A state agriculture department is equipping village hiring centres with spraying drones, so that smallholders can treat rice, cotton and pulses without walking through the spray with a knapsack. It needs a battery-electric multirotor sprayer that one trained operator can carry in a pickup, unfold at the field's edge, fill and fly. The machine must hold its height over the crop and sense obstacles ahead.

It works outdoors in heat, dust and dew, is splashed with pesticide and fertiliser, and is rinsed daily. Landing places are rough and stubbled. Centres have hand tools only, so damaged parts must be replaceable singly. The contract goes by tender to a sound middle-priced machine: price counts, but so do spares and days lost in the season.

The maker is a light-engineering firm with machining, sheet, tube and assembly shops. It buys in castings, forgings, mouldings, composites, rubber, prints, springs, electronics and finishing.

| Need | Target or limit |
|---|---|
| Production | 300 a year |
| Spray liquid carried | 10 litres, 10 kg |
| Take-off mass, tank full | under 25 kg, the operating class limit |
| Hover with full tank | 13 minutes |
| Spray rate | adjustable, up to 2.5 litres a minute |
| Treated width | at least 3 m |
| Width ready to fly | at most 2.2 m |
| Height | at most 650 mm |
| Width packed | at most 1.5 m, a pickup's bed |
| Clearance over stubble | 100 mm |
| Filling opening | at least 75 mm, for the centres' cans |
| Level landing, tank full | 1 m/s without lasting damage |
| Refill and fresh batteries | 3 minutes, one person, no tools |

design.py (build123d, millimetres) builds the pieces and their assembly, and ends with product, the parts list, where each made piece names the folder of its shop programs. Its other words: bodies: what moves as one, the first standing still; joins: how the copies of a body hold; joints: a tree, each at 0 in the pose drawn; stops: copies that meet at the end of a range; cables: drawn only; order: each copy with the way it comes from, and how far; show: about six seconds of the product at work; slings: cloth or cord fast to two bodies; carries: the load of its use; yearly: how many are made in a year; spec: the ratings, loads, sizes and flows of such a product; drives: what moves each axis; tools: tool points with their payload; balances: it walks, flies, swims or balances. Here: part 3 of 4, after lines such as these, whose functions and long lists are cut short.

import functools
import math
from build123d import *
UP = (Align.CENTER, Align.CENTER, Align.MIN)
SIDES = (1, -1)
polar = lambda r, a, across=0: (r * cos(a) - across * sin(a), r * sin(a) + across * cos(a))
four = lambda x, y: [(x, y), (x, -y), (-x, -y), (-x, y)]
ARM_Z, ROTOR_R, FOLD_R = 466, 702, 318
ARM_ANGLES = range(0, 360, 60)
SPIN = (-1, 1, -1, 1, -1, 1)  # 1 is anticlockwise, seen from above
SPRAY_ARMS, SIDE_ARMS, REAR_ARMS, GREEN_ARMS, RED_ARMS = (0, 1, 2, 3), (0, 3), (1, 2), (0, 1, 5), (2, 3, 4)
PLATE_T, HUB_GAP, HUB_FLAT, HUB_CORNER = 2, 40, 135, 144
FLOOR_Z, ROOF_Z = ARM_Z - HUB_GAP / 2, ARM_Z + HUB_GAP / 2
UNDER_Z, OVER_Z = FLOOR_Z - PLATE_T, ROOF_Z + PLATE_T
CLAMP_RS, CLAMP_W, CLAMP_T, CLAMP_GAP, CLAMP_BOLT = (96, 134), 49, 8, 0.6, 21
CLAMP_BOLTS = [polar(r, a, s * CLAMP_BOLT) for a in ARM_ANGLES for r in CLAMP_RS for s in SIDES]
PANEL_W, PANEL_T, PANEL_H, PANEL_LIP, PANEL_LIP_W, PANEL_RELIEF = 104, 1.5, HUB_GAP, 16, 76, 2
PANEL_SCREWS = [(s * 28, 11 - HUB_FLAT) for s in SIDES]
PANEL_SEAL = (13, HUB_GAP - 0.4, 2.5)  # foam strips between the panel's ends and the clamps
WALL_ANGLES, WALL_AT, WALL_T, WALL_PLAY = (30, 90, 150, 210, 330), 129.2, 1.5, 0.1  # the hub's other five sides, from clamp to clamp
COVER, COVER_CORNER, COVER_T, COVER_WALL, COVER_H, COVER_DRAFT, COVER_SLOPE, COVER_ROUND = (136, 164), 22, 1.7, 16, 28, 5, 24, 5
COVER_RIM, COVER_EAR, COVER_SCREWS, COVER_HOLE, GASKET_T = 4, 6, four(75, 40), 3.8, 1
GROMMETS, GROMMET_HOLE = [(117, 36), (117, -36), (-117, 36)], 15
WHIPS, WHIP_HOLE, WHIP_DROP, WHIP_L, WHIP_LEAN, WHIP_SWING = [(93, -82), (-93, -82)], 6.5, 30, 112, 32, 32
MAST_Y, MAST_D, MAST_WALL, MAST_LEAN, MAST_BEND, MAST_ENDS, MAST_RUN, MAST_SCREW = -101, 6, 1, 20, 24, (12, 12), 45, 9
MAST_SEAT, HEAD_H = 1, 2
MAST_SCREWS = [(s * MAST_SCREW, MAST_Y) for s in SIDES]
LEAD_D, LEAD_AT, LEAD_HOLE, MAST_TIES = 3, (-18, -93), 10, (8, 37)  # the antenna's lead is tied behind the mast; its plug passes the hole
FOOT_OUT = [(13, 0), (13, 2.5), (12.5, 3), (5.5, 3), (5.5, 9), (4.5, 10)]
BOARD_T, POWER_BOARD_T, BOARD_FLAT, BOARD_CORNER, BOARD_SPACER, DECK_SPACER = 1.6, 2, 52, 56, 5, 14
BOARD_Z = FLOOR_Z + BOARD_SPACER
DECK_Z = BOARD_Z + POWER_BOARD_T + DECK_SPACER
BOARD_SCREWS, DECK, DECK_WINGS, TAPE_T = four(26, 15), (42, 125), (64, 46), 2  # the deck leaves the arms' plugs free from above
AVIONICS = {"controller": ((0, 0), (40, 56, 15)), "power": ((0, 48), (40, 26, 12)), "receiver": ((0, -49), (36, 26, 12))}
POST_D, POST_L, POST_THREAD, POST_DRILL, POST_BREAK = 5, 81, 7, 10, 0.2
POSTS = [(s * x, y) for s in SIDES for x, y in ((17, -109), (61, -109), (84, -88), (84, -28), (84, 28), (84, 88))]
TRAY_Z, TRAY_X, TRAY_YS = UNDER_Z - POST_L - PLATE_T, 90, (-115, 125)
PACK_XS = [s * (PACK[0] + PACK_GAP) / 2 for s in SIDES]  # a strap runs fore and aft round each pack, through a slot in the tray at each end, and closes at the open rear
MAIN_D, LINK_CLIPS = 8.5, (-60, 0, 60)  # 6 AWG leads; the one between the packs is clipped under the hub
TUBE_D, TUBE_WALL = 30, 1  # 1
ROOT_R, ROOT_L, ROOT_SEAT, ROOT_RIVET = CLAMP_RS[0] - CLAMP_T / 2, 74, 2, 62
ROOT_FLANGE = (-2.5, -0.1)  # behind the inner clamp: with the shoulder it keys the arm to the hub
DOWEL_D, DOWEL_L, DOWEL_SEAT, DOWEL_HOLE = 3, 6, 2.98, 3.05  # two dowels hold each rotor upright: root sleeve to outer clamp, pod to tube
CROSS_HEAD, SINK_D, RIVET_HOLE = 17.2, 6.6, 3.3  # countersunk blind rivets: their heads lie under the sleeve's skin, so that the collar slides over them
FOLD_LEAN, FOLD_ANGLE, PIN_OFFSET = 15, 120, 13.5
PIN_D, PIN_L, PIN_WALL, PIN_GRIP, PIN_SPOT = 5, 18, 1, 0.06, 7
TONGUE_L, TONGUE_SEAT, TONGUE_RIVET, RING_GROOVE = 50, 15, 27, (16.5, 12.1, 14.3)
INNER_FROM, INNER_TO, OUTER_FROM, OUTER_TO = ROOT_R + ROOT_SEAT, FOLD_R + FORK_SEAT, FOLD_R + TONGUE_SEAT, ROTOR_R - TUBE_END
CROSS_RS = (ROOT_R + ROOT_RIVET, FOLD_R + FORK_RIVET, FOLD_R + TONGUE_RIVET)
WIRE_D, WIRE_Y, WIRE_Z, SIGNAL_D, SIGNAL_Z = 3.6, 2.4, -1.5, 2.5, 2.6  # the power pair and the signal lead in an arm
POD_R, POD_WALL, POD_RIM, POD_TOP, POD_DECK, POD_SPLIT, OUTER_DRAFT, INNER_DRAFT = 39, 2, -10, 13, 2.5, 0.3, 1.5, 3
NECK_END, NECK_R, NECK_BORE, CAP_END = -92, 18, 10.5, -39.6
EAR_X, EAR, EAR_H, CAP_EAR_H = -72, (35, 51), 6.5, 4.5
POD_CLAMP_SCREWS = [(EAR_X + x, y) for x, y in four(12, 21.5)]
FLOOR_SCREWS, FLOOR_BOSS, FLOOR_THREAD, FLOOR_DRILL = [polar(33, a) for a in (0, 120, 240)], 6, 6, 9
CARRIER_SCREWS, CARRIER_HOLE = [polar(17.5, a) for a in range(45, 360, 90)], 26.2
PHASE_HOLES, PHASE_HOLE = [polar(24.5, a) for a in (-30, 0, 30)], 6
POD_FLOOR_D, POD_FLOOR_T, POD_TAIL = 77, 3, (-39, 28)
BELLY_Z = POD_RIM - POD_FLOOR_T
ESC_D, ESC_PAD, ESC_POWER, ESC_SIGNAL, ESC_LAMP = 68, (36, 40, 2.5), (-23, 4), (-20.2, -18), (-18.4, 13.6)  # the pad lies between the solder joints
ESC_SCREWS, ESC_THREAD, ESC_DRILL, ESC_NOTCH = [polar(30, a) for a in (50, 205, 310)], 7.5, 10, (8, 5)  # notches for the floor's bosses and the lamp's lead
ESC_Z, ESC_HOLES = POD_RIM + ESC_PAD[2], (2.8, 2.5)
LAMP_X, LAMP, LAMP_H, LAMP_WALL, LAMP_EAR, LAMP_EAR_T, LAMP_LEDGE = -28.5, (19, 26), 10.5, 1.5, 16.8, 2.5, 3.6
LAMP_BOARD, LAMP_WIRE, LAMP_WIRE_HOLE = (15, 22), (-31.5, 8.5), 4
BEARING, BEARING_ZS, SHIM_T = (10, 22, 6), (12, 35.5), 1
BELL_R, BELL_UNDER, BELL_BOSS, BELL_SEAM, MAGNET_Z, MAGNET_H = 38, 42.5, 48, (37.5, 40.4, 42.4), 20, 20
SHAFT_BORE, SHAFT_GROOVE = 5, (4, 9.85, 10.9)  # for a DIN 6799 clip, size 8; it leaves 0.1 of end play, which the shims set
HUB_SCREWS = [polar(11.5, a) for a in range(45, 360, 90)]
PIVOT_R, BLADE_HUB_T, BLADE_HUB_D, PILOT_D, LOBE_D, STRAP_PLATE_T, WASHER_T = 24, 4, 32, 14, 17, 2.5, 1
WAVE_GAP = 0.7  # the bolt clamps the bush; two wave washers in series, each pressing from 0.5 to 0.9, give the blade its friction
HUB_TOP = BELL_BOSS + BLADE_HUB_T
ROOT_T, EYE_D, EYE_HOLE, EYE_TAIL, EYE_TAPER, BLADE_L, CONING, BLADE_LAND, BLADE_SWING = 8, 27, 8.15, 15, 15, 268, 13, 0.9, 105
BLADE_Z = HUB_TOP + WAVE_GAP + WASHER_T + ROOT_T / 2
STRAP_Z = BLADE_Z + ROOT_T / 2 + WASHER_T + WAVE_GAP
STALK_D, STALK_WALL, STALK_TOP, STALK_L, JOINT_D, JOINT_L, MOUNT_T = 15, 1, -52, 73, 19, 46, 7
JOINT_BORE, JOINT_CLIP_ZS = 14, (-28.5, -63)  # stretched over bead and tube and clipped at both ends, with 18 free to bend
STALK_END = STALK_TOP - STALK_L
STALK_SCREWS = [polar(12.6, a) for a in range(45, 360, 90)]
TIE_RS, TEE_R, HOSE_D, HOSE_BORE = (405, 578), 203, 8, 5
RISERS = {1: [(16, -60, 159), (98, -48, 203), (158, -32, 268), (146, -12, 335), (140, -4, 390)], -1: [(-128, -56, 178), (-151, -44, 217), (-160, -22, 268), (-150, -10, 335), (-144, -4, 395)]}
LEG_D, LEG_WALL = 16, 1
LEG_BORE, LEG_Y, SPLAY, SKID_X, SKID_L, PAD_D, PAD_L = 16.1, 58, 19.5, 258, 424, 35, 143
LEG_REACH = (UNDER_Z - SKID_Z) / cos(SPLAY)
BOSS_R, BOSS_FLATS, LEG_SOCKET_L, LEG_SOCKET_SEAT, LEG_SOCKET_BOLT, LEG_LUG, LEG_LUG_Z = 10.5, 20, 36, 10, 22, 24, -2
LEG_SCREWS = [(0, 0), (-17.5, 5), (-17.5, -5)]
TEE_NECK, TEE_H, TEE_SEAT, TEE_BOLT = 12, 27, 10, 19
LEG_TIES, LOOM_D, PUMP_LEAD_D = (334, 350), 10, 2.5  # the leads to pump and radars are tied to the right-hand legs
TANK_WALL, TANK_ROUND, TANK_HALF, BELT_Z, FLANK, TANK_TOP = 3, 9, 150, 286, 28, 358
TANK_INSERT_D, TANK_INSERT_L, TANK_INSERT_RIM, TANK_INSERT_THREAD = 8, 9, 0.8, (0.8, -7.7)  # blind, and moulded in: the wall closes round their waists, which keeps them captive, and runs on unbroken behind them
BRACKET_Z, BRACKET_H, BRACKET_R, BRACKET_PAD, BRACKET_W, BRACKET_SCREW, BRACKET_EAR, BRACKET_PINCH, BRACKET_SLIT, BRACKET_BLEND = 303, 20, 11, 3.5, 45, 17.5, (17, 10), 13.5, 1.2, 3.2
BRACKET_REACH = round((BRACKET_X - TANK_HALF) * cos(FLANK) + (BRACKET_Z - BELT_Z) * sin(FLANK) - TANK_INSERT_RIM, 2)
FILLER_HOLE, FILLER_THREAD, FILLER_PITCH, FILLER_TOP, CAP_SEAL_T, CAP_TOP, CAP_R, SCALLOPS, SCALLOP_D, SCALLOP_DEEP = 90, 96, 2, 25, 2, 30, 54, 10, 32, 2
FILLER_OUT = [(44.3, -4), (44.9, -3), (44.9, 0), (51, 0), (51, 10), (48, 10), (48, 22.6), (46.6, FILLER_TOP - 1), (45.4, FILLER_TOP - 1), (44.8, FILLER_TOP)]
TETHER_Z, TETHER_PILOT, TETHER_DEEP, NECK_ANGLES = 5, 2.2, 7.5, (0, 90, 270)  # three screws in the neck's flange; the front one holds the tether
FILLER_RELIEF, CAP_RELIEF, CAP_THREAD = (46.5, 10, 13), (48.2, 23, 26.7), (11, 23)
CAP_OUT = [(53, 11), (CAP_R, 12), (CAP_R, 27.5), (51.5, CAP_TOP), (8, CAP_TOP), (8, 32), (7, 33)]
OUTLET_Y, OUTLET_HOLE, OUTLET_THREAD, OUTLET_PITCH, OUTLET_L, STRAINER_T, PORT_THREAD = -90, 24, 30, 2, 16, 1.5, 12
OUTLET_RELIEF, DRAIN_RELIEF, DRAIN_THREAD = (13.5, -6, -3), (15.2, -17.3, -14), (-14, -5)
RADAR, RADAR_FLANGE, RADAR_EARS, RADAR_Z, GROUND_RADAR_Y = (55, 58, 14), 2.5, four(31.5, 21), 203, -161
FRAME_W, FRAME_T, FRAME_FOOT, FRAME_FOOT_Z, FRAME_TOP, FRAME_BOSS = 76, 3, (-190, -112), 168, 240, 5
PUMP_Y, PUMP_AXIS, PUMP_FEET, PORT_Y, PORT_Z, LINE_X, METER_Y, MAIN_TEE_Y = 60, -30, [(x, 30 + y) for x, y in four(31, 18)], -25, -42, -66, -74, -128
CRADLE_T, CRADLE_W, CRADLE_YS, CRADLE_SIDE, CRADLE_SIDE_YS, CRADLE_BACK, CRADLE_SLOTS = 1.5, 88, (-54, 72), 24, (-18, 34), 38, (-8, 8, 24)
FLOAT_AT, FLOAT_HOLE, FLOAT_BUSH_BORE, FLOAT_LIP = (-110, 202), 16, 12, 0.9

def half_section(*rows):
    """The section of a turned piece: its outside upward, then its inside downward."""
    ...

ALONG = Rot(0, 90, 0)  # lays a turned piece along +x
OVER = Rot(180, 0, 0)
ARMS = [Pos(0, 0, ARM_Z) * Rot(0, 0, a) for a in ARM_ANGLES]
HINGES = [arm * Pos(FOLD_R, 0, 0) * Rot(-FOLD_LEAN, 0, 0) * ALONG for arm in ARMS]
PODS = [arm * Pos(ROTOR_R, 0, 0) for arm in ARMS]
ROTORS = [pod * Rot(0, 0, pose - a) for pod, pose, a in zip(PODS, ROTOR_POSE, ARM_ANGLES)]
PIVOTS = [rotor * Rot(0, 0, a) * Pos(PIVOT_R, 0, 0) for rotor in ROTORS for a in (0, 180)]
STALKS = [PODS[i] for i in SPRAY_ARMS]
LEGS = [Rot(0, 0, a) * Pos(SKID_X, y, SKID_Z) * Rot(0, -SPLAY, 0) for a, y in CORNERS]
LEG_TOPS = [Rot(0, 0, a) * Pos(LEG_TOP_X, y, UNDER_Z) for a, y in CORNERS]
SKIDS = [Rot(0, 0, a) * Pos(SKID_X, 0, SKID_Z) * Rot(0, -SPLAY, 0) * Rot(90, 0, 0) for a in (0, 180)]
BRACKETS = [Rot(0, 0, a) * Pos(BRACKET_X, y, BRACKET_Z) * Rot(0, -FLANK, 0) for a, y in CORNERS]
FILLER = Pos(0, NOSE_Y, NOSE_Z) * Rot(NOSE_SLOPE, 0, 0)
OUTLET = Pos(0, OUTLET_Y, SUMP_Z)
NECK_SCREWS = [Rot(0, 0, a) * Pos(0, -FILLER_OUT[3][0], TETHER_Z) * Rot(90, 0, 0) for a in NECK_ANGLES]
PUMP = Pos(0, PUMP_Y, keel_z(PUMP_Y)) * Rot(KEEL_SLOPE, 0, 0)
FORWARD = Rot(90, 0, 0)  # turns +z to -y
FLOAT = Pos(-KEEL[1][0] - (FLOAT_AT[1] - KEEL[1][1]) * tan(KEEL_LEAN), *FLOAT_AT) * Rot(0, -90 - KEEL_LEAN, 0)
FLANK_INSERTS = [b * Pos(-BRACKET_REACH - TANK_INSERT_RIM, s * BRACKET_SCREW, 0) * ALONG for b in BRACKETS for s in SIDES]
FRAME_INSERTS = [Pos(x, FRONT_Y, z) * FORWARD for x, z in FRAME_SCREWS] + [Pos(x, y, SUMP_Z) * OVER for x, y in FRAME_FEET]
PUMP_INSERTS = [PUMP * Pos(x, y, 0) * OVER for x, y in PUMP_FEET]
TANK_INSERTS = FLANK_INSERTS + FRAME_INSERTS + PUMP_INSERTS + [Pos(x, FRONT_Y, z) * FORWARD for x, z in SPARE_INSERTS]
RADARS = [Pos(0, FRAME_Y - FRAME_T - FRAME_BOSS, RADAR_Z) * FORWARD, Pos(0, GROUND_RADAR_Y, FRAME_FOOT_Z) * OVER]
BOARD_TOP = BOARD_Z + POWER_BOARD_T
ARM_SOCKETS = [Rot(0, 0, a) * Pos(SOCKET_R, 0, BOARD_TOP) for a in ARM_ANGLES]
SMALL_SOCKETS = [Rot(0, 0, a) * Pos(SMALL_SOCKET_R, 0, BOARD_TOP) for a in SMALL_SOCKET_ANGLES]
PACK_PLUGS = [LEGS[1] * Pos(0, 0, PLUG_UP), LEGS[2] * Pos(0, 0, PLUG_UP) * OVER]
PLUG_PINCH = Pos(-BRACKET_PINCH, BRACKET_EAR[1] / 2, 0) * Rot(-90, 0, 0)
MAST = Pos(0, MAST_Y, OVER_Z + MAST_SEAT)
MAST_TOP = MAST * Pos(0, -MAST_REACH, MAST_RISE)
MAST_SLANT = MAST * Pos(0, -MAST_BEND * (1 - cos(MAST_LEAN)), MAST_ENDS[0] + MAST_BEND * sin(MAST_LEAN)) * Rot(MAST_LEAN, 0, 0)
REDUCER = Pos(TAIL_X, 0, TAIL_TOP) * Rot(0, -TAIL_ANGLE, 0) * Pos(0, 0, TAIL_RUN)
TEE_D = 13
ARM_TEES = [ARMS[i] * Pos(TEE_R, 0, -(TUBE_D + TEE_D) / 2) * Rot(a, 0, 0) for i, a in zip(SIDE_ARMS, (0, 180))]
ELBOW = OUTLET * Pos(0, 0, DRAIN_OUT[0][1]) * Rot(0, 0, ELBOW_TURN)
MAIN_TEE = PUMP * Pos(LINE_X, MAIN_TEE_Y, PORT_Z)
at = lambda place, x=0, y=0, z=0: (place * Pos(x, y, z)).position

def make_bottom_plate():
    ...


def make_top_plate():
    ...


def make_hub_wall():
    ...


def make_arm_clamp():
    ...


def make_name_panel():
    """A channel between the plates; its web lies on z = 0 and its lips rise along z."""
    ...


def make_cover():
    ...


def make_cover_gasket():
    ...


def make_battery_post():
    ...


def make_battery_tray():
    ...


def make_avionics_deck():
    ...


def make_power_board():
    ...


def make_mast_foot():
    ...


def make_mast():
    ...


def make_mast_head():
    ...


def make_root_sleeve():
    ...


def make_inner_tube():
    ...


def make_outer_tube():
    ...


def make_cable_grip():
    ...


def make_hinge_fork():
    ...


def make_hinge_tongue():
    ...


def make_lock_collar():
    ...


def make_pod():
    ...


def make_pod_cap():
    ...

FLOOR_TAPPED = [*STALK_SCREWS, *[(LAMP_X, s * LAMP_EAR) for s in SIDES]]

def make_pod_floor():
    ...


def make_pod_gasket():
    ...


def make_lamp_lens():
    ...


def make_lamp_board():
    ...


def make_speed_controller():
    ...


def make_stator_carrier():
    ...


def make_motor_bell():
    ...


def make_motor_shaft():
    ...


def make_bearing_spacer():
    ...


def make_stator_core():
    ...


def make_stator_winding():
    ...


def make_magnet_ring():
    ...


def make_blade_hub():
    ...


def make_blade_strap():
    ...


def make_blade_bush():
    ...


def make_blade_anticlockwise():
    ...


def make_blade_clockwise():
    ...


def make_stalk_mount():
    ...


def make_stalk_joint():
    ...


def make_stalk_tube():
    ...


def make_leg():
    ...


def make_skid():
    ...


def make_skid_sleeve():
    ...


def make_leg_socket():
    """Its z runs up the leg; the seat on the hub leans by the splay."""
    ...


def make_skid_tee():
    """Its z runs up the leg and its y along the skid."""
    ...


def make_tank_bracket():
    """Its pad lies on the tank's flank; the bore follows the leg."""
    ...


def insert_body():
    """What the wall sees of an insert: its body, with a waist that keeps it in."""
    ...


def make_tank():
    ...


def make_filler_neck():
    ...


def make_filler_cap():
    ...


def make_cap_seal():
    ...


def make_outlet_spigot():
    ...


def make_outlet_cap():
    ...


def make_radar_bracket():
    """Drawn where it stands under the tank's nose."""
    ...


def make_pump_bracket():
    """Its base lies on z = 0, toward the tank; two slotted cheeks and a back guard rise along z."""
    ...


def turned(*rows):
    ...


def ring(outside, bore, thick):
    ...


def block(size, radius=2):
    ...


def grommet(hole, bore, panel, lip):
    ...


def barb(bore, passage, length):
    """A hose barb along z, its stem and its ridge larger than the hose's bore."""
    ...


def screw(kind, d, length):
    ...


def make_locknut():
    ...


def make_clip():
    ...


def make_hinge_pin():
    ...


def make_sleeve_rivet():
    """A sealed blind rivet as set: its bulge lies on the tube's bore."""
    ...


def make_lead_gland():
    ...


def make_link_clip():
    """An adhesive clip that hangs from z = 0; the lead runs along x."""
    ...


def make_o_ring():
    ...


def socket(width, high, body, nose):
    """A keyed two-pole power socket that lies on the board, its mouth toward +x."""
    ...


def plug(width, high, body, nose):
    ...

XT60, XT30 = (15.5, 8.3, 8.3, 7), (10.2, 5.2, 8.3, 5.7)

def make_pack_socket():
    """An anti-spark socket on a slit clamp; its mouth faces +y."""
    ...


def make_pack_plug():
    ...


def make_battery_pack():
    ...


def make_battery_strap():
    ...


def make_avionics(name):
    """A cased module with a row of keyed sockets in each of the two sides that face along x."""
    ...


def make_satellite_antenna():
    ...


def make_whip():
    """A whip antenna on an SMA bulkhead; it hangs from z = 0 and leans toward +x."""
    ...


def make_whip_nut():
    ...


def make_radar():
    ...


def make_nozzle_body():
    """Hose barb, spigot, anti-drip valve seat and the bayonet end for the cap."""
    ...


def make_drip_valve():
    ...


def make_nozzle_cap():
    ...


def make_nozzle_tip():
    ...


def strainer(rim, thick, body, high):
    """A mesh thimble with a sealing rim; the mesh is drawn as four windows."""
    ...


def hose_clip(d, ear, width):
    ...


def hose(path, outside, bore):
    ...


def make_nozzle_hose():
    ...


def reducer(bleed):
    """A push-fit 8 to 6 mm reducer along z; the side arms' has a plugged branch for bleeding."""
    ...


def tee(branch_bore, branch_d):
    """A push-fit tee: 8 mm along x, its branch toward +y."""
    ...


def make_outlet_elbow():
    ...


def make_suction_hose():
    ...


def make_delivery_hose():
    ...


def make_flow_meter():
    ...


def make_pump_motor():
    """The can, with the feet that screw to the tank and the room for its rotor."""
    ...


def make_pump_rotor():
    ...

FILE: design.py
def make_pump_head():
    """The diaphragm head with its two barbs and the cap of its bypass valve; the valves are left undrawn."""
    with BuildPart() as p:
        with BuildSketch(Plane.XZ.offset(-5)):
            with Locations((0, PUMP_AXIS - 1)):
                RectangleRounded(54, 50, 9)
        extrude(amount=42)
        with BuildSketch(Plane.XZ.offset(37)):
            with Locations((0, PUMP_AXIS - 4)):
                RectangleRounded(36, 36, 6)
        extrude(amount=14)
        with Locations(Pos(0, -51, PUMP_AXIS - 4) * FORWARD):
            Cylinder(7, 7, align=UP)
        with Locations(Pos(0, PORT_Y, PORT_Z) * ALONG):
            Cylinder(7, 62)
            Cylinder(2.6, 62, mode=Mode.SUBTRACT)
        with Locations(*[Pos(s * 31, PORT_Y, PORT_Z) * Rot(0, s * 90, 0) for s in SIDES]):
            add(barb(7, 5.2, 11))
        with Locations(Pos(0, 5, PUMP_AXIS) * FORWARD):
            Cylinder(8.5, 12, align=UP, mode=Mode.SUBTRACT)
        with Locations(*[Pos(x, -37, PUMP_AXIS - 1 + z) * FORWARD for x, z in four(21.5, 19.5)]):
            Cylinder(2.2, 2.5, align=UP)
    return p.part


def make_tank_insert():
    """Its knurl is left undrawn"""
    with BuildPart() as p:
        add(insert_body())
        with Locations((0, 0, TANK_INSERT_RIM)):
            Hole(2, TANK_INSERT_THREAD[0] - TANK_INSERT_THREAD[1])
    return p.part


def make_float_switch():
    with BuildPart() as p:
        revolve(half_section([(6, -42), (6, -16), (3, -16), (3, -8), (6, -8), (6.9, -TANK_WALL - FLOAT_LIP), (6.4, -TANK_WALL - FLOAT_LIP), (6.4, FLOAT_LIP), (11, FLOAT_LIP), (11, 4), (5, 4), (5, 7)]), Axis.Z)
    return p.part


def make_tether():
    """The strap that keeps the filler cap."""
    front = -FILLER_OUT[3][0]
    with BuildPart() as p:
        with BuildSketch(Plane.YZ):
            with BuildLine():
                Line((7, 33.5), (-7, 33.5))
                Spline((-7, 33.5), (-24, 42), (-44, 47), (front - 6, 32), (front - 5, 14), (front - 0.5, 8), tangents=[(-1, 0), (0, -1)])
                Line((front - 0.5, 8), (front - 0.5, 1))
            trace(line_width=1)
        extrude(amount=5.5, both=True)
        with Locations((0, 0, 33.5)):
            Cylinder(2.1, 3, mode=Mode.SUBTRACT)
        with Locations(Pos(0, front, TETHER_Z) * FORWARD):
            Cylinder(1.5, 4, mode=Mode.SUBTRACT)
    return p.part


def cable_tie(d, round_d=TUBE_D, width=4.8):
    """A tie round a tube along x and, under it, a hose, lead or fitting of diameter d."""
    low = (round_d + d) / 2
    lean = math.degrees(math.asin((round_d - d) / 2 / low))

    def loop(more):
        with BuildSketch(Plane.YZ) as s:
            Circle(round_d / 2 + more)
            with Locations((0, -low)):
                Circle(d / 2 + more)
            big, small = polar(round_d / 2 + more, -lean), polar(d / 2 + more, -lean)
            Polygon((-big[0], big[1]), (-small[0], small[1] - low), (small[0], small[1] - low), big, align=None)
        return s.sketch

    with BuildPart() as p:
        extrude(loop(1), width / 2, both=True)
        with Locations((0, 0, round_d / 2 + 0.5)):
            Box(1.25 * width, 1.25 * width, 0.7 * width, align=UP)
        extrude(loop(0), width, both=True, mode=Mode.SUBTRACT)
    return p.part


def riser(side):
    """The hose from the main tee, round the tank's flank, to the tee under a side arm."""
    start, end = at(MAIN_TEE, side * 10), at(ARM_TEES[side < 0], -10)
    out = Vector(side, 0, 0)
    with BuildLine() as path:
        Line(start, start + out * 12)
        Spline(start + out * 12, *RISERS[side], end - out * 12, tangents=[out, out], tangent_scalars=(1, 1))
        Line(end - out * 12, end)
    return hose(path.wire(), HOSE_D, HOSE_BORE)


# ==== The place of every copy
on = lambda z, points, turn=Pos(): [Pos(x, y, z) * turn for x, y in points]
each = lambda frames, *local: [frame * place for frame in frames for place in local]
PANEL = Pos(0, -HUB_FLAT, ARM_Z) * Rot(-90, 0, 0)
DECK_TOP = DECK_Z + PLATE_T
COVER_Z = OVER_Z + GASKET_T - 0.15
NOZZLE_CAP_Z = STALK_END - 39
FANS = [PODS[i] * Pos(0, 0, NOZZLE_CAP_Z) * Rot(0, 0, 90 - ARM_ANGLES[i]) for i in SPRAY_ARMS]  # every fan lies across the line of flight
LENS = Pos(LAMP_X, 0, BELLY_Z) * OVER
STATUS, STATUS_LAMP = BRACKETS[0] * Pos(-BRACKET_REACH + 6, -BRACKET_W / 2, 0) * FORWARD, (11, 20, 9)
PLACES = {
    "Bottom plate": [Pos(0, 0, UNDER_Z)],
    "Top plate": [Pos(0, 0, ROOF_Z)],
    "Arm clamp": each(ARMS, *[Pos(r, 0, 0) * Rot(s * 90, 0, 0) * ALONG for s in (-1, 1) for r in CLAMP_RS]),
    "Clamp bolt": on(OVER_Z, CLAMP_BOLTS),
    "Clamp nut": on(UNDER_Z, CLAMP_BOLTS, OVER),
    "Name panel": [PANEL],
    "Panel seal": [PANEL * Pos(s * (PANEL_W - PANEL_SEAL[0]) / 2, 0, PANEL_T) for s in SIDES],
    "Hub wall": [Rot(0, 0, a) * Pos(WALL_AT, 0, ARM_Z) * Rot(90, 90, 0) for a in WALL_ANGLES],
    "Panel nut": on(FLOOR_Z + PANEL_T, PANEL_SCREWS) + on(ROOF_Z - PANEL_T, PANEL_SCREWS, OVER),
    "Panel screw": on(UNDER_Z, PANEL_SCREWS, OVER) + on(OVER_Z, PANEL_SCREWS),
    "Plate nut": on(ROOF_Z, COVER_SCREWS + MAST_SCREWS, OVER),
    "Cover gasket": [Pos(0, 0, OVER_Z)],
    "Cover": [Pos(0, 0, COVER_Z)],
    "Cover screw": on(COVER_Z + COVER_T, COVER_SCREWS),
    "Grommet": on(UNDER_Z, GROMMETS),
    "Battery post": on(UNDER_Z - POST_L, POSTS),
    "Post screw with thread lock": on(FLOOR_Z, POSTS) + on(TRAY_Z, POSTS, OVER),
    "Battery tray": [Pos(0, 0, TRAY_Z)],
    "Battery pack": [Pos(x, 0, TRAY_Z + PLATE_T) for x in PACK_XS],
    "Battery strap": [Pos(x, 0, TRAY_Z) for x in PACK_XS],
    "Link clip": [Pos(x, 0, UNDER_Z) for x in LINK_CLIPS],
    "Pack socket": PACK_PLUGS,
    "Pack plug": PACK_PLUGS,
    "Board bolt": on(UNDER_Z, BOARD_SCREWS, OVER),
    "Board spacer": on(FLOOR_Z, BOARD_SCREWS),
    "Power board": [Pos(0, 0, BOARD_Z)],
    "Arm socket": ARM_SOCKETS,
    "Arm plug": ARM_SOCKETS,
    "Small socket": SMALL_SOCKETS,
    "Small plug": SMALL_SOCKETS,
    "Deck spacer": on(BOARD_TOP, BOARD_SCREWS),
    "Avionics deck": [Pos(0, 0, DECK_Z)],
    "Deck nut": on(DECK_TOP, BOARD_SCREWS),
    "Foam tape": on(DECK_TOP, [centre for centre, _ in AVIONICS.values()]),
    "Flight controller": on(DECK_TOP + TAPE_T, [AVIONICS["controller"][0]]),
    "Power module": on(DECK_TOP + TAPE_T, [AVIONICS["power"][0]]),
    "Radio receiver": on(DECK_TOP + TAPE_T, [AVIONICS["receiver"][0]]),
    "Mast foot": [Pos(0, MAST_Y, OVER_Z)],
    "Mast screw": on(OVER_Z + FOOT_OUT[2][1], MAST_SCREWS),
    "Mast": [MAST],
    "Mast tie": [MAST_SLANT * Pos(0, 0, z) * Rot(90, 0, 90) for z in MAST_TIES],
    "Lead grommet": [Pos(*LEAD_AT, ROOF_Z)],
    "Mast head": [MAST_TOP],
    "Satellite antenna": [MAST_TOP * Pos(0, 0, HEAD_H)],
    "Whip antenna": [Pos(x, y, UNDER_Z) * Rot(0, 0, a) for (x, y), a in zip(WHIPS, (-WHIP_SWING, 180 + WHIP_SWING))],
    "Whip nut": on(FLOOR_Z, WHIPS),
    "Status lamp": [STATUS],
    "Status lens": [STATUS * Pos(0, 0, STATUS_LAMP[2])],
    "Loom tie": [LEGS[0] * Pos(0, 0, z) * Rot(-90, 0, -90) for z in LEG_TIES],
    "Lead tie": [LEGS[1] * Pos(0, 0, z) * Rot(90, 0, 90) for z in LEG_TIES],
    "Root sleeve": each(ARMS, Pos(ROOT_R, 0, 0) * ALONG),
    "Inner tube": each(ARMS, Pos(INNER_FROM, 0, 0) * ALONG),
    "Outer tube": each(ARMS, Pos(OUTER_FROM, 0, 0) * ALONG),
    "Arm dowel": each(ARMS, Pos(CLAMP_RS[1], 0, 0.2 - HUB_GAP / 2), Pos(ROTOR_R + EAR_X, 0, NECK_R - DOWEL_L)),
    "Cable grip": each(ARMS, Pos(ROOT_R + ROOT_FLANGE[0], 0, 0) * ALONG),
    "Sleeve rivet": each(ARMS, *[Pos(r, s * CROSS_HEAD, 0) * Rot(-s * 90, 0, 0) for r in CROSS_RS for s in SIDES]),
    "Hinge fork": HINGES,
    "Hinge tongue": HINGES,
    "Hinge pin": each(HINGES, Pos(-PIN_L / 2, PIN_OFFSET, 0) * ALONG),
    "Lock collar": HINGES,
    "Collar ring": each(HINGES, Pos(0, 0, sum(RING_GROOVE[1:]) / 2)),
    "Pod": PODS,
    "Pod cap": each(PODS, OVER),
    "Pod clamp screw": each(PODS, *on(-POD_SPLIT - CAP_EAR_H, POD_CLAMP_SCREWS, OVER)),
    "Pod floor": each(PODS, Pos(0, 0, BELLY_Z)),
    "Floor screw": each(PODS, *on(BELLY_Z, FLOOR_SCREWS, OVER)),
    "Lamp grommet": each(PODS, Pos(*LAMP_WIRE, BELLY_Z)),
    "Thermal pad": each(PODS, Pos(0, 0, POD_RIM)),
    "Speed controller": each(PODS, Pos(0, 0, ESC_Z)),
    "Controller screw": each(PODS, *on(ESC_Z, ESC_SCREWS, OVER)),
    "Pod gasket": each(PODS, Pos(0, 0, POD_RIM)),
    "Lead gland": PODS,

    "Phase grommet": each(PODS, *on(POD_TOP - POD_DECK, PHASE_HOLES)),
    "Green lens": [PODS[i] * LENS for i in GREEN_ARMS],
    "Red lens": [PODS[i] * LENS for i in RED_ARMS],
    "Green lamp board": [PODS[i] * LENS * Pos(0, 0, LAMP_LEDGE - BOARD_T) for i in GREEN_ARMS],
    "Red lamp board": [PODS[i] * LENS * Pos(0, 0, LAMP_LEDGE - BOARD_T) for i in RED_ARMS],
    "Lens screw": each(PODS, *on(BELLY_Z - LAMP_EAR_T, FLOOR_TAPPED[-2:], OVER)),
    "Stator carrier": PODS,
    "Carrier screw": each(PODS, *on(POD_TOP - POD_DECK, CARRIER_SCREWS, OVER)),
    "Stator core": PODS,
    "Stator winding": PODS,
    "Bearing outer ring": each(PODS, *[Pos(0, 0, z) for z in BEARING_ZS]),
    "Bearing inner ring": each(PODS, *[Pos(0, 0, z) for z in BEARING_ZS]),
    "Motor bell": ROTORS,
    "Magnet ring": ROTORS,
    "Motor shaft": ROTORS,
    "Bearing spacer": each(ROTORS, Pos(0, 0, BEARING_ZS[0] + BEARING[2])),
    "Shaft shim": each(ROTORS, Pos(0, 0, BEARING_ZS[0] - SHIM_T), Pos(0, 0, BELL_UNDER - SHIM_T)),
    "Shaft clip": each(ROTORS, Pos(0, 0, SHAFT_GROOVE[2] - 1)),
    "Blade hub": each(ROTORS, Pos(0, 0, BELL_BOSS)),
    "Hub screw": each(ROTORS, *on(HUB_TOP, HUB_SCREWS)),
    "Blade bush": each(PIVOTS, Pos(0, 0, BELL_BOSS)),
    "Wave washer": each(PIVOTS, Pos(0, 0, HUB_TOP), Pos(0, 0, STRAP_Z - WAVE_GAP)),
    "Blade washer": each(PIVOTS, Pos(0, 0, HUB_TOP + WAVE_GAP), Pos(0, 0, BLADE_Z + ROOT_T / 2)),
    "Blade anticlockwise": each([p for k, p in enumerate(PIVOTS) if SPIN[k // 2] > 0], Pos(0, 0, BLADE_Z)),
    "Blade clockwise": each([p for k, p in enumerate(PIVOTS) if SPIN[k // 2] < 0], Pos(0, 0, BLADE_Z)),
    "Blade strap": each(ROTORS, Pos(0, 0, STRAP_Z)),
    "Blade bolt": each(PIVOTS, Pos(0, 0, STRAP_Z + STRAP_PLATE_T)),
    "Stalk mount": each(STALKS, Pos(0, 0, BELLY_Z)),
    "Stalk screw": each(STALKS, *on(BELLY_Z - MOUNT_T, STALK_SCREWS, OVER)),
    "Stalk joint": each(STALKS, Pos(0, 0, BELLY_Z - MOUNT_T - JOINT_L)),
    "Joint clip": each(STALKS, *[Pos(0, 0, z) for z in JOINT_CLIP_ZS]),
    "Stalk tube": each(STALKS, Pos(0, 0, STALK_END)),
    "Stalk clip": each(STALKS, Pos(0, 0, STALK_END + 0.5)),
    "Nozzle body": STALKS,
    "Drip valve": each(STALKS, Pos(16.5, 0, STALK_END - 12) * ALONG),
    "Nozzle strainer": each(STALKS, Pos(0, 0, NOZZLE_CAP_Z - 1)),
    "Nozzle tip": FANS,
    "Nozzle cap": FANS,
    "Nozzle hose": STALKS,
    "Nozzle clip": each(STALKS, Pos(0, 0, STALK_END + 15.5)),
    "Bleed reducer": [PODS[i] * REDUCER for i in SIDE_ARMS],
    "Hose reducer": [PODS[i] * REDUCER for i in REAR_ARMS],
    "Hose tie": each([ARMS[i] for i in SPRAY_ARMS], *[Pos(r, 0, 0) for r in TIE_RS]),
    "Arm tee": ARM_TEES,
    "Tee tie": [ARMS[i] * Pos(TEE_R - 13, 0, 0) for i in SIDE_ARMS],
    "Leg socket": each(LEGS, Pos(0, 0, LEG_REACH)),
    "Socket screw with thread lock": each(LEG_TOPS, *on(PLATE_T, LEG_SCREWS)),
    "Leg": each(LEGS, Pos(0, 0, TEE_SEAT)),
    "Skid tee": LEGS,
    "Gear bolt": each(LEGS, *[Pos(-BOSS_FLATS / 2, 0, z) * Rot(0, -90, 0) for z in (0, TEE_BOLT)], Pos(0, -BOSS_FLATS / 2, LEG_REACH - LEG_SOCKET_BOLT) * FORWARD),
    "Gear nut": each(LEGS, *[Pos(BOSS_FLATS / 2, 0, z) * ALONG for z in (0, TEE_BOLT)], Pos(0, BOSS_FLATS / 2, LEG_REACH - LEG_SOCKET_BOLT) * Rot(-90, 0, 0)),
    "Skid": each(SKIDS, Pos(0, 0, -SKID_L / 2)),
    "Skid sleeve": each(SKIDS, *[turn * Pos(0, 0, SKID_L / 2 - PAD_L) for turn in (Pos(), OVER)]),
    "Skid plug": each(SKIDS, *[turn * Pos(0, 0, SKID_L / 2) for turn in (Pos(), OVER)]),
    "Tank bracket": BRACKETS,
    "Pinch screw": each(BRACKETS, Pos(BRACKET_PINCH, -BRACKET_EAR[1] / 2, 0) * FORWARD) + each(PACK_PLUGS, PLUG_PINCH),
    "Tank": [Pos()],
    "Tank insert": TANK_INSERTS,
    "Tank screw": each(FLANK_INSERTS, Pos(0, 0, TANK_INSERT_RIM + BRACKET_PAD)) + each(FRAME_INSERTS, Pos(0, 0, TANK_INSERT_RIM + FRAME_T)) + each(PUMP_INSERTS, Pos(0, 0, TANK_INSERT_RIM + CRADLE_T + 3)),
    "Filler neck": [FILLER],
    "Filler cap": [FILLER],
    "Cap seal": [FILLER * Pos(0, 0, CAP_RELIEF[2] - CAP_SEAL_T)],
    "Cap vent": [FILLER * Pos(0, 0, CAP_OUT[-1][1])],
    "Cap tether": [FILLER],
    "Tether screw": [FILLER * seat * Pos(0, 0, 0 if k else 1) for k, seat in enumerate(NECK_SCREWS)],
    "Outlet spigot": [OUTLET],
    "Outlet strainer": [OUTLET * Pos(0, 0, DRAIN_RELIEF[1])],
    "Outlet cap": [OUTLET],
    "Outlet elbow": [ELBOW],
    "Float bush": [FLOAT * Pos(0, 0, -TANK_WALL)],
    "Float switch": [FLOAT],
    "Radar bracket": [Pos()],
    "Radar": RADARS,
    "Radar screw": each(RADARS, *on(RADAR_FLANGE, RADAR_EARS)),
    "Pump bracket": [PUMP * Pos(0, 0, -TANK_INSERT_RIM) * Rot(0, 180, 0)],
    "Pump motor": [PUMP],
    "Pump rotor": [PUMP * Pos(0, 5, PUMP_AXIS) * Rot(-90, 0, 0)],
    "Pump head": [PUMP],
    "Suction hose": [Pos()],
    "Delivery hose": [PUMP],
    "Flow meter": [PUMP * Pos(LINE_X, METER_Y, PORT_Z)],
    "Meter hose": [PUMP * Pos(LINE_X, METER_Y - 15, PORT_Z) * FORWARD],
    "Barb clip": [*[PUMP * Pos(s * 33, PORT_Y, PORT_Z) * Rot(0, s * 90, 0) * Rot(0, 0, 90 + s * 90) for s in SIDES], *[PUMP * Pos(LINE_X, METER_Y + s * 16, PORT_Z) * Rot(-s * 90, 0, 0) for s in SIDES]],
    "Main tee": [MAIN_TEE],
    "Right hose": [Pos()],
    "Left hose": [Pos()],
}


def copies(name, piece):
    return [piece.moved(place) for place in PLACES[name]]


if __name__ == "__main__":
    locknut, clinch_nut = make_locknut(), turned([(2.1, -0.9), (2.1, 0), (3.15, 0), (3.15, 1.5)], [(1.5, -0.9), (1.5, 1.5)])
    m3x6, m3x8, m3x10, m3x30, m4x10 = screw("button", 3, 6), screw("button", 3, 8), screw("cap", 3, 10), screw("cap", 3, 30), screw("button", 4, 10)
    lens, lamp_board = make_lamp_lens(), make_lamp_board()
    assembly = Compound(children=[
        *copies("Bottom plate", make_bottom_plate()),  # Bottom plate
        *copies("Top plate", make_top_plate()),  # Top plate
        *copies("Arm clamp", make_arm_clamp()),  # Arm clamp
        *copies("Clamp bolt", screw("cap", 3, 50)),  # Clamp bolt
        *copies("Clamp nut", locknut),  # Clamp nut
        *copies("Name panel", make_name_panel()),  # Name panel
        *copies("Panel seal", block(PANEL_SEAL, 0.5)),  # Panel seal
        *copies("Hub wall", make_hub_wall()),  # Hub wall
        *copies("Panel nut", clinch_nut),  # Panel nut
        *copies("Panel screw", m3x6),  # Panel screw
        *copies("Plate nut", clinch_nut),  # Plate nut
        *copies("Cover gasket", make_cover_gasket()),  # Cover gasket
        *copies("Cover", make_cover()),  # Cover
        *copies("Cover screw", m3x8),  # Cover screw
        *copies("Grommet", grommet(GROMMET_HOLE, 12.4, PLATE_T, 1.8)),  # Grommet
        *copies("Battery post", make_battery_post()),  # Battery post
        *copies("Post screw with thread lock", m3x8),  # Post screw with thread lock
        *copies("Battery tray", make_battery_tray()),  # Battery tray
        *copies("Battery pack", make_battery_pack()),  # Battery pack
        *copies("Battery strap", make_battery_strap()),  # Battery strap
        *copies("Link clip", make_link_clip()),  # Link clip
        *copies("Pack socket", make_pack_socket()),  # Pack socket
        *copies("Pack plug", make_pack_plug()),  # Pack plug
        *copies("Board bolt", m3x30),  # Board bolt
        *copies("Board spacer", ring(7, 3.2, BOARD_SPACER)),  # Board spacer
        *copies("Power board", make_power_board()),  # Power board
        *copies("Arm socket", socket(*XT60)),  # Arm socket
        *copies("Arm plug", plug(*XT60)),  # Arm plug
        *copies("Small socket", socket(*XT30)),  # Small socket
        *copies("Small plug", plug(*XT30)),  # Small plug
        *copies("Deck spacer", ring(7, 3.2, DECK_SPACER)),  # Deck spacer
        *copies("Avionics deck", make_avionics_deck()),  # Avionics deck
        *copies("Deck nut", locknut),  # Deck nut
        *copies("Foam tape", block((32, 24, TAPE_T))),  # Foam tape
        *copies("Flight controller", make_avionics("controller")),  # Flight controller
        *copies("Power module", make_avionics("power")),  # Power module
        *copies("Radio receiver", make_avionics("receiver")),  # Radio receiver
        *copies("Mast foot", make_mast_foot()),  # Mast foot
        *copies("Mast screw", m3x8),  # Mast screw
        *copies("Mast", make_mast()),  # Mast
        *copies("Mast tie", cable_tie(LEAD_D, MAST_D, 2.5)),  # Mast tie
        *copies("Lead grommet", grommet(LEAD_HOLE, LEAD_D, PLATE_T, 1.2)),  # Lead grommet
        *copies("Mast head", make_mast_head()),  # Mast head
        *copies("Satellite antenna", make_satellite_antenna()),  # Satellite antenna
        *copies("Whip antenna", make_whip()),  # Whip antenna
        *copies("Whip nut", make_whip_nut()),  # Whip nut
        *copies("Status lamp", block(STATUS_LAMP)),  # Status lamp
        *copies("Status lens", turned([(3.5, 0), (3.5, 0.8), (2.3, 1.8)])),  # Status lens
        *copies("Loom tie", cable_tie(LOOM_D, LEG_D, 2.5)),  # Loom tie
        *copies("Lead tie", cable_tie(PUMP_LEAD_D, LEG_D, 2.5)),  # Lead tie
        *copies("Root sleeve", make_root_sleeve()),  # Root sleeve
        *copies("Inner tube", make_inner_tube()),  # Inner tube
        *copies("Outer tube", make_outer_tube()),  # Outer tube
        *copies("Arm dowel", turned([(1.2, 0), (DOWEL_D / 2, 0.3), (DOWEL_D / 2, DOWEL_L - 0.3), (1.2, DOWEL_L)])),  # Arm dowel
        *copies("Cable grip", make_cable_grip()),  # Cable grip
        *copies("Sleeve rivet", make_sleeve_rivet()),  # Sleeve rivet
        *copies("Hinge fork", make_hinge_fork()),  # Hinge fork
        *copies("Hinge tongue", make_hinge_tongue()),  # Hinge tongue
        *copies("Hinge pin", make_hinge_pin()),  # Hinge pin
        *copies("Lock collar", make_lock_collar()),  # Lock collar
        *copies("Collar ring", make_o_ring()),  # Collar ring
        *copies("Pod", make_pod()),  # Pod
        *copies("Pod cap", make_pod_cap()),  # Pod cap
        *copies("Pod clamp screw", m3x10),  # Pod clamp screw
        *copies("Pod floor", make_pod_floor()),  # Pod floor
        *copies("Floor screw", m3x8),  # Floor screw
        *copies("Lamp grommet", grommet(LAMP_WIRE_HOLE, 1.8, POD_FLOOR_T, 0.7)),  # Lamp grommet
        *copies("Thermal pad", block(ESC_PAD, 4)),  # Thermal pad
        *copies("Speed controller", make_speed_controller()),  # Speed controller
        *copies("Controller screw", m3x8),  # Controller screw
        *copies("Pod gasket", make_pod_gasket()),  # Pod gasket
        *copies("Lead gland", make_lead_gland()),  # Lead gland
        *copies("Phase grommet", grommet(PHASE_HOLE, WIRE_D, POD_DECK, 0.7)),  # Phase grommet
        *copies("Green lens", lens),  # Green lens
        *copies("Red lens", lens),  # Red lens
        *copies("Green lamp board", lamp_board),  # Green lamp board
        *copies("Red lamp board", lamp_board),  # Red lamp board
        *copies("Lens screw", m3x6),  # Lens screw
        *copies("Stator carrier", make_stator_carrier()),  # Stator carrier
        *copies("Carrier screw", m3x8),  # Carrier screw
        *copies("Stator core", make_stator_core()),  # Stator core
        *copies("Stator winding", make_stator_winding()),  # Stator winding
        *copies("Bearing outer ring", ring(BEARING[1], 13.9, BEARING[2])),  # Bearing outer ring
        *copies("Bearing inner ring", ring(13.8, BEARING[0], BEARING[2])),  # Bearing inner ring
        *copies("Motor bell", make_motor_bell()),  # Motor bell
        *copies("Magnet ring", make_magnet_ring()),  # Magnet ring
        *copies("Motor shaft", make_motor_shaft()),  # Motor shaft
        *copies("Bearing spacer", make_bearing_spacer()),  # Bearing spacer
        *copies("Shaft shim", ring(13, 10.1, SHIM_T)),  # Shaft shim
        *copies("Shaft clip", make_clip()),  # Shaft clip
        *copies("Blade hub", make_blade_hub()),  # Blade hub
        *copies("Hub screw", screw("cap", 3, 8)),  # Hub screw
        *copies("Blade bush", make_blade_bush()),  # Blade bush
        *copies("Wave washer", ring(16, 8.4, 0.5)),  # Wave washer
        *copies("Blade washer", ring(16, 8.2, WASHER_T)),  # Blade washer
        *copies("Blade anticlockwise", make_blade_anticlockwise()),  # Blade anticlockwise
        *copies("Blade clockwise", make_blade_clockwise()),  # Blade clockwise
        *copies("Blade strap", make_blade_strap()),  # Blade strap
        *copies("Blade bolt", m4x10),  # Blade bolt
        *copies("Stalk mount", make_stalk_mount()),  # Stalk mount
        *copies("Stalk screw", m3x10),  # Stalk screw
        *copies("Stalk joint", make_stalk_joint()),  # Stalk joint
        *copies("Joint clip", hose_clip(JOINT_D - 0.6, (2.4, 4), 5)),  # Joint clip
        *copies("Stalk tube", make_stalk_tube()),  # Stalk tube
        *copies("Stalk clip", hose_clip(STALK_D, (6, 11), 6)),  # Stalk clip
        *copies("Nozzle body", make_nozzle_body()),  # Nozzle body
        *copies("Drip valve", make_drip_valve()),  # Drip valve
        *copies("Nozzle strainer", strainer(15, 2, 8, 16)),  # Nozzle strainer
        *copies("Nozzle tip", make_nozzle_tip()),  # Nozzle tip
        *copies("Nozzle cap", make_nozzle_cap()),  # Nozzle cap
        *copies("Nozzle hose", make_nozzle_hose()),  # Nozzle hose
        *copies("Nozzle clip", hose_clip(5.8, (2.2, 3.5), 5)),  # Nozzle clip
        *copies("Bleed reducer", reducer(True)),  # Bleed reducer
        *copies("Hose reducer", reducer(False)),  # Hose reducer
        *copies("Hose tie", cable_tie(HOSE_D)),  # Hose tie
        *copies("Arm tee", tee(HOSE_D, TEE_D - 0.4)),  # Arm tee
        *copies("Tee tie", cable_tie(TEE_D)),  # Tee tie
        *copies("Leg socket", make_leg_socket()),  # Leg socket
        *copies("Socket screw with thread lock", m4x10),  # Socket screw with thread lock
        *copies("Leg", make_leg()),  # Leg
        *copies("Skid tee", make_skid_tee()),  # Skid tee
        *copies("Gear bolt", screw("cap", 3, 25)),  # Gear bolt
        *copies("Gear nut", locknut),  # Gear nut
        *copies("Skid", make_skid()),  # Skid
        *copies("Skid sleeve", make_skid_sleeve()),  # Skid sleeve
        *copies("Skid plug", turned([(6.4, -12), (7.25, -10), (7.25, 0), (8, 0), (8, 1.5), (7.5, 2)], [(4.5, -12), (4.5, 0), (0, 0), (0, 2)])),  # Skid plug
        *copies("Tank bracket", make_tank_bracket()),  # Tank bracket
        *copies("Pinch screw", m3x10),  # Pinch screw
        *copies("Tank", make_tank()),  # Tank
        *copies("Tank insert", make_tank_insert()),  # Tank insert
        *copies("Tank screw", m4x10),  # Tank screw
        *copies("Filler neck", make_filler_neck()),  # Filler neck
        *copies("Filler cap", make_filler_cap()),  # Filler cap
        *copies("Cap seal", make_cap_seal()),  # Cap seal
        *copies("Cap vent", turned([(1.7, -9), (2.7, -6.3), (2.2, -6.3), (2.2, 0), (2, 0), (2, 1.1), (5, 1.1), (5, 2.5), (3.5, 3.5)], [(0.75, -9), (0.75, 3.5)])),  # Cap vent
        *copies("Cap tether", make_tether()),  # Cap tether
        *copies("Tether screw", screw("pan", 2.9, 6.5)),  # Tether screw
        *copies("Outlet spigot", make_outlet_spigot()),  # Outlet spigot
        *copies("Outlet strainer", strainer(27.5, STRAINER_T, 15, 18)),  # Outlet strainer
        *copies("Outlet cap", make_outlet_cap()),  # Outlet cap
        *copies("Outlet elbow", make_outlet_elbow()),  # Outlet elbow
        *copies("Float bush", grommet(FLOAT_HOLE, FLOAT_BUSH_BORE, TANK_WALL, FLOAT_LIP)),  # Float bush
        *copies("Float switch", make_float_switch()),  # Float switch
        *copies("Radar bracket", make_radar_bracket()),  # Radar bracket
        *copies("Radar", make_radar()),  # Radar
        *copies("Radar screw", screw("pan", 2.9, 9.5)),  # Radar screw
        *copies("Pump bracket", make_pump_bracket()),  # Pump bracket
        *copies("Pump motor", make_pump_motor()),  # Pump motor
        *copies("Pump rotor", make_pump_rotor()),  # Pump rotor
        *copies("Pump head", make_pump_head()),  # Pump head
        *copies("Suction hose", make_suction_hose()),  # Suction hose
        *copies("Delivery hose", make_delivery_hose()),  # Delivery hose
        *copies("Flow meter", make_flow_meter()),  # Flow meter
        *copies("Meter hose", ring(10, 7, METER_Y - MAIN_TEE_Y - 25)),  # Meter hose
        *copies("Barb clip", hose_clip(10, (2.4, 4), 5)),  # Barb clip
        *copies("Main tee", tee(10, 14)),  # Main tee
        *copies("Right hose", riser(1)),  # Right hose
        *copies("Left hose", riser(-1)),  # Left hose
    ])


# ==== The product
def named(name, *which):
    """The names of a piece's copies, counted from 0; all of them if none is given."""
    return [f"{name}-{k + 1}" for k in which or range(len(PLACES[name]))]


def share(name, k, among=6):
    """The numbers of the copies that belong to the k-th arm, stalk or leg."""
    count = len(PLACES[name]) // among
    return range(k * count, (k + 1) * count)


def of(k, *names, among=6):
    return [copy for name in names for copy in named(name, *share(name, k, among))]


one = lambda name, k=0: f"{name}-{k + 1}"
xyz = lambda v: [round(c, 4) + 0 for c in v]
lens_of = lambda i: ("Green", GREEN_ARMS.index(i)) if i in GREEN_ARMS else ("Red", RED_ARMS.index(i))
blade_of = lambda i, j: one("Blade anticlockwise" if SPIN[i] > 0 else "Blade clockwise", i // 2 * 2 + j)
reducer_of = lambda i: one("Bleed reducer", SIDE_ARMS.index(i)) if i in SIDE_ARMS else one("Hose reducer", REAR_ARMS.index(i))
made = lambda folder, material, finish, **more: {"folder": folder, "material": material, "finish": finish, **more}
bought = lambda what, finish, material, **more: {"bought": what, "finish": finish, "material": material, **more}
fastener = lambda what: {"bought": what, "finish": "stainless steel", "material": "stainless steel 304"}
thread = lambda male, d, pitch, z0, z1: {"male": male, "d": d, "pitch": pitch, "from": [0, 0, z0], "to": [0, 0, z1]}

CARBON_SHEET, CARBON_TUBE = "aluminium 7075-T6", "aluminium 6061-T6"
BLADE_NYLON = "PA6-GF30"
ALLOY, BLACK, CARBON, PLASTIC, RUBBER = "aluminium 6061-T6", "#1d2124 anodised", "#22272b anodised", "black plastic", "black rubber"
HARD_ALLOY, BLACK_PAINT = "aluminium 7075-T6", "#1d2124 paint"
MAST_ALLOY = "aluminium 6061-T4"  # bends cold; it carries only the antenna
MOTOR = "frameless outrunner motor 6218, 24 slots 28 poles, 180 rpm/V, 48 V 1600 W, sensorless"
PUMP_UNIT = "brushless motor 48 V 60 W with driver and 5 L/min diaphragm pump head with a bypass valve that opens at 5 bar"
NOZZLE = "spray nozzle 110-015 with anti-drip valve, strainer and quarter-turn cap"
PIECES = {
    "Bottom plate": made("bottom_plate", CARBON_SHEET, CARBON),
    "Top plate": made("top_plate", ALLOY, CARBON),  # soft enough to take clinch nuts
    "Hub wall": made("hub_wall", "aluminium 5052-H32", BLACK),
    "Arm clamp": made("arm_clamp", ALLOY, BLACK),
    "Name panel": made("name_panel", "aluminium 5052-H32", BLACK),
    "Cover": made("cover", "ASA", "#c4222a plastic"),
    "Cover gasket": made("cover_gasket", "rubber EPDM", RUBBER),
    "Battery post": made("battery_post", ALLOY, "#a31b28 anodised"),
    "Battery tray": made("battery_tray", CARBON_SHEET, CARBON),
    "Avionics deck": made("avionics_deck", "phenolic laminate", PLASTIC),
    "Power board": made("power_board", "FR4", PLASTIC),
    "Mast foot": made("mast_foot", ALLOY, BLACK),
    "Mast": made("mast", MAST_ALLOY, BLACK),
    "Mast head": made("mast_head", ALLOY, BLACK),
    "Root sleeve": made("root_sleeve", ALLOY, BLACK),
    "Inner tube": made("inner_tube", CARBON_TUBE, CARBON),
    "Outer tube": made("outer_tube", CARBON_TUBE, CARBON),
    "Cable grip": made("cable_grip", "rubber EPDM", RUBBER),
    "Hinge fork": made("hinge_fork", HARD_ALLOY, BLACK),
    "Hinge tongue": made("hinge_tongue", HARD_ALLOY, BLACK),
    "Lock collar": made("lock_collar", ALLOY, BLACK),
    "Pod": made("pod", "aluminium A380", BLACK_PAINT),
    "Pod cap": made("pod_cap", "aluminium A380", BLACK_PAINT),
    "Pod floor": made("pod_floor", ALLOY, BLACK),
    "Pod gasket": made("pod_gasket", "rubber EPDM", RUBBER),
    "Speed controller": made("speed_controller", "FR4", "green plastic"),
    "Green lens": made("lamp_lens", "PC", "#5fe39a plastic"),
    "Red lens": made("lamp_lens", "PC", "#f5705a plastic"),
    "Green lamp board": made("green_lamp_board", "FR4", "white plastic"),
    "Red lamp board": made("red_lamp_board", "FR4", "white plastic"),
    "Stator carrier": made("stator_carrier", ALLOY, BLACK),
    "Motor bell": made("motor_bell", ALLOY, BLACK),
    "Motor shaft": made("motor_shaft", "stainless steel 420", "stainless steel"),
    "Bearing spacer": made("bearing_spacer", ALLOY, "aluminium"),
    "Blade hub": made("blade_hub", HARD_ALLOY, BLACK),
    "Blade strap": made("blade_strap", HARD_ALLOY, BLACK),
    "Blade bush": made("blade_bush", "stainless steel 303", "stainless steel"),
    "Blade anticlockwise": made("blade_anticlockwise", BLADE_NYLON, "#3a3f44 plastic"),
    "Blade clockwise": made("blade_clockwise", BLADE_NYLON, "#3a3f44 plastic"),
    "Stalk mount": made("stalk_mount", ALLOY, BLACK),
    "Stalk joint": made("stalk_joint", "rubber CR", RUBBER),
    "Stalk tube": made("stalk_tube", ALLOY, BLACK),
    "Leg socket": made("leg_socket", ALLOY, BLACK),
    "Leg": made("leg", HARD_ALLOY, CARBON),
    "Skid tee": made("skid_tee", ALLOY, BLACK),
    "Skid": made("skid", CARBON_TUBE, CARBON),
    "Skid sleeve": made("skid_sleeve", "foam", RUBBER),
    "Tank bracket": made("tank_bracket", ALLOY, BLACK),
    "Tank": made("tank", "HDPE", "#eeede4 plastic"),
    "Filler neck": made("filler_neck", "HDPE", PLASTIC, threads=[thread(True, FILLER_THREAD, FILLER_PITCH, FILLER_RELIEF[2], FILLER_TOP)]),
    "Filler cap": made("filler_cap", "HDPE", PLASTIC, threads=[thread(False, FILLER_THREAD, FILLER_PITCH, *CAP_THREAD)]),
    "Cap seal": made("cap_seal", "rubber FKM", RUBBER),
    "Outlet spigot": made("outlet_spigot", "HDPE", "#eeede4 plastic", threads=[thread(True, OUTLET_THREAD, OUTLET_PITCH, -OUTLET_L, OUTLET_RELIEF[1])]),
    "Outlet cap": made("outlet_cap", "acetal (POM)", PLASTIC, threads=[thread(False, OUTLET_THREAD, OUTLET_PITCH, *DRAIN_THREAD)]),
    "Radar bracket": made("radar_bracket", "PA12", "white plastic"),
    "Pump bracket": made("pump_bracket", "aluminium 5052-H32", "#e6e4da paint"),
    # Every screw in a tapped hole, clinch nut or insert is set with medium thread lock; those of lens and cover have a nylon patch, which does not craze plastics.
    "Clamp bolt": fastener("ISO4762 M3x50"),
    "Board bolt": fastener("ISO4762 M3x30"),
    "Gear bolt": fastener("ISO4762 M3x25"),
    "Hub screw": fastener("ISO4762 M3x8"),
    **dict.fromkeys(("Pod clamp screw", "Stalk screw", "Pinch screw"), fastener("ISO4762 M3x10")),
    **dict.fromkeys(("Panel screw", "Lens screw"), fastener("ISO7380 M3x6")),
    **dict.fromkeys(("Cover screw", "Post screw with thread lock", "Mast screw", "Floor screw", "Carrier screw", "Controller screw"), fastener("ISO7380 M3x8")),
    **dict.fromkeys(("Socket screw with thread lock", "Blade bolt", "Tank screw"), fastener("ISO7380 M4x10")),
    "Sleeve rivet": bought("sealed countersunk blind rivet 3.2 x 9", "stainless steel", "stainless steel 304", set=True),
    "Arm dowel": fastener("ISO2338 3x6"),
    "Radar screw": fastener("TAPPING 2.9x9.5"),
    "Tether screw": fastener("TAPPING 2.9x6.5"),
    **dict.fromkeys(("Clamp nut", "Deck nut", "Gear nut"), fastener("ISO10511 M3")),
    **dict.fromkeys(("Panel nut", "Plate nut"), fastener("CLINCH M3")),
    "Hinge pin": bought("slotted stainless spring pin 5 x 18, heavy, ISO 8752", "stainless steel", "stainless steel 420"),
    "Shaft clip": fastener("DIN6799 8"),
    "Wave washer": fastener("DIN137 M8"),
    "Blade washer": bought("acetal shim washer 8.2 x 16 x 1", "white plastic", "acetal (POM)"),
    "Collar ring": {"bought": "ORING 33x1.5", "material": "rubber NBR"},
    **dict.fromkeys(("Bearing outer ring", "Bearing inner ring"), {"bought": "BEARING 6900"}),  # sealed; balls and seals are left undrawn
    "Shaft shim": bought("shim washer 10 x 13 x 1", "stainless steel", "stainless steel 304"),
    # Stator and magnet ring are sold as a pair; the ring has no leads.
    "Stator core": bought(MOTOR + ", stator", "#4b5560 paint", "electrical steel M270-35A", grams=125),
    "Stator winding": bought(MOTOR + ", stator", "copper", "copper", grams=65),
    "Magnet ring": bought(MOTOR + ", rotor", "nickel", "steel C45", grams=105),
    "Thermal pad": bought("adhesive insulating thermal pad 36 x 40 x 2.5", "grey rubber", "silicone", grams=9),
    "Lead gland": bought("three-hole rubber sealing insert for a 13 hole", RUBBER, "rubber EPDM"),
    "Phase grommet": bought("rubber grommet 3.6 for a 6 hole", RUBBER, "rubber EPDM"),
    "Lamp grommet": bought("rubber grommet 1.8 for a 4 hole", RUBBER, "rubber EPDM"),
    "Grommet": bought("rubber grommet 12 for a 15 hole", RUBBER, "rubber EPDM"),
    "Board spacer": bought("nylon spacer 7 x 3.2 x 5", "white plastic", "PA6"),
    "Deck spacer": bought("nylon spacer 7 x 3.2 x 14", "white plastic", "PA6"),
    "Foam tape": bought("double-sided damping foam pad 32 x 24 x 2", "grey rubber", "foam"),
    "Battery pack": bought("lithium battery pack 6S 22.2 V 21 Ah, high-density cells, with thermistor and protection for 250 A and 60 V", "#34477c plastic", "PVC", grams=1780),
    "Battery strap": bought("hook-and-loop webbing strap 20 x 700", "black fabric", "fabric", grams=12),
    "Pack socket": bought("anti-spark power socket 250 A on a 16 mm tube clamp", PLASTIC, "PA6-GF30", grams=38,
                          threads=[{**thread(False, 3, 0.5, 0, 0), "from": xyz(at(PLUG_PINCH, z=-(BRACKET_EAR[1] + BRACKET_SLIT) / 2)), "to": xyz(at(PLUG_PINCH, z=-BRACKET_EAR[1]))}]),
    "Pack plug": bought("anti-spark power plug 250 A for 6 AWG, keyed", PLASTIC, "PA6-GF30", grams=30),
    "Link clip": bought("self-adhesive cable clip 8.5", PLASTIC, "PA6"),
    "Panel seal": bought("self-adhesive closed-cell foam strip 13 x 2.5", RUBBER, "foam"),
    "Arm socket": bought("XT60PW socket 60 A", "#e9b820 plastic", "PA6", grams=4),
    "Arm plug": bought("XT60 plug 60 A", "#e9b820 plastic", "PA6", grams=4),
    "Small socket": bought("XT30PW socket 30 A", "#e9b820 plastic", "PA6", grams=2),
    "Small plug": bought("XT30 plug 30 A", "#e9b820 plastic", "PA6", grams=2),
    "Flight controller": bought("flight controller 5 V 5 W with gyroscopes, accelerometers and barometer", "#30353a plastic", "ABS", grams=60),
    "Power module": bought("power module and battery monitor, 60 V in, 5 V 3 A and 12 V 2 A out, fused", "#30353a plastic", "ABS", grams=35),
    "Radio receiver": bought("2.4 GHz control and telemetry receiver 5 V, with two aerial sockets", "#30353a plastic", "ABS", grams=16),
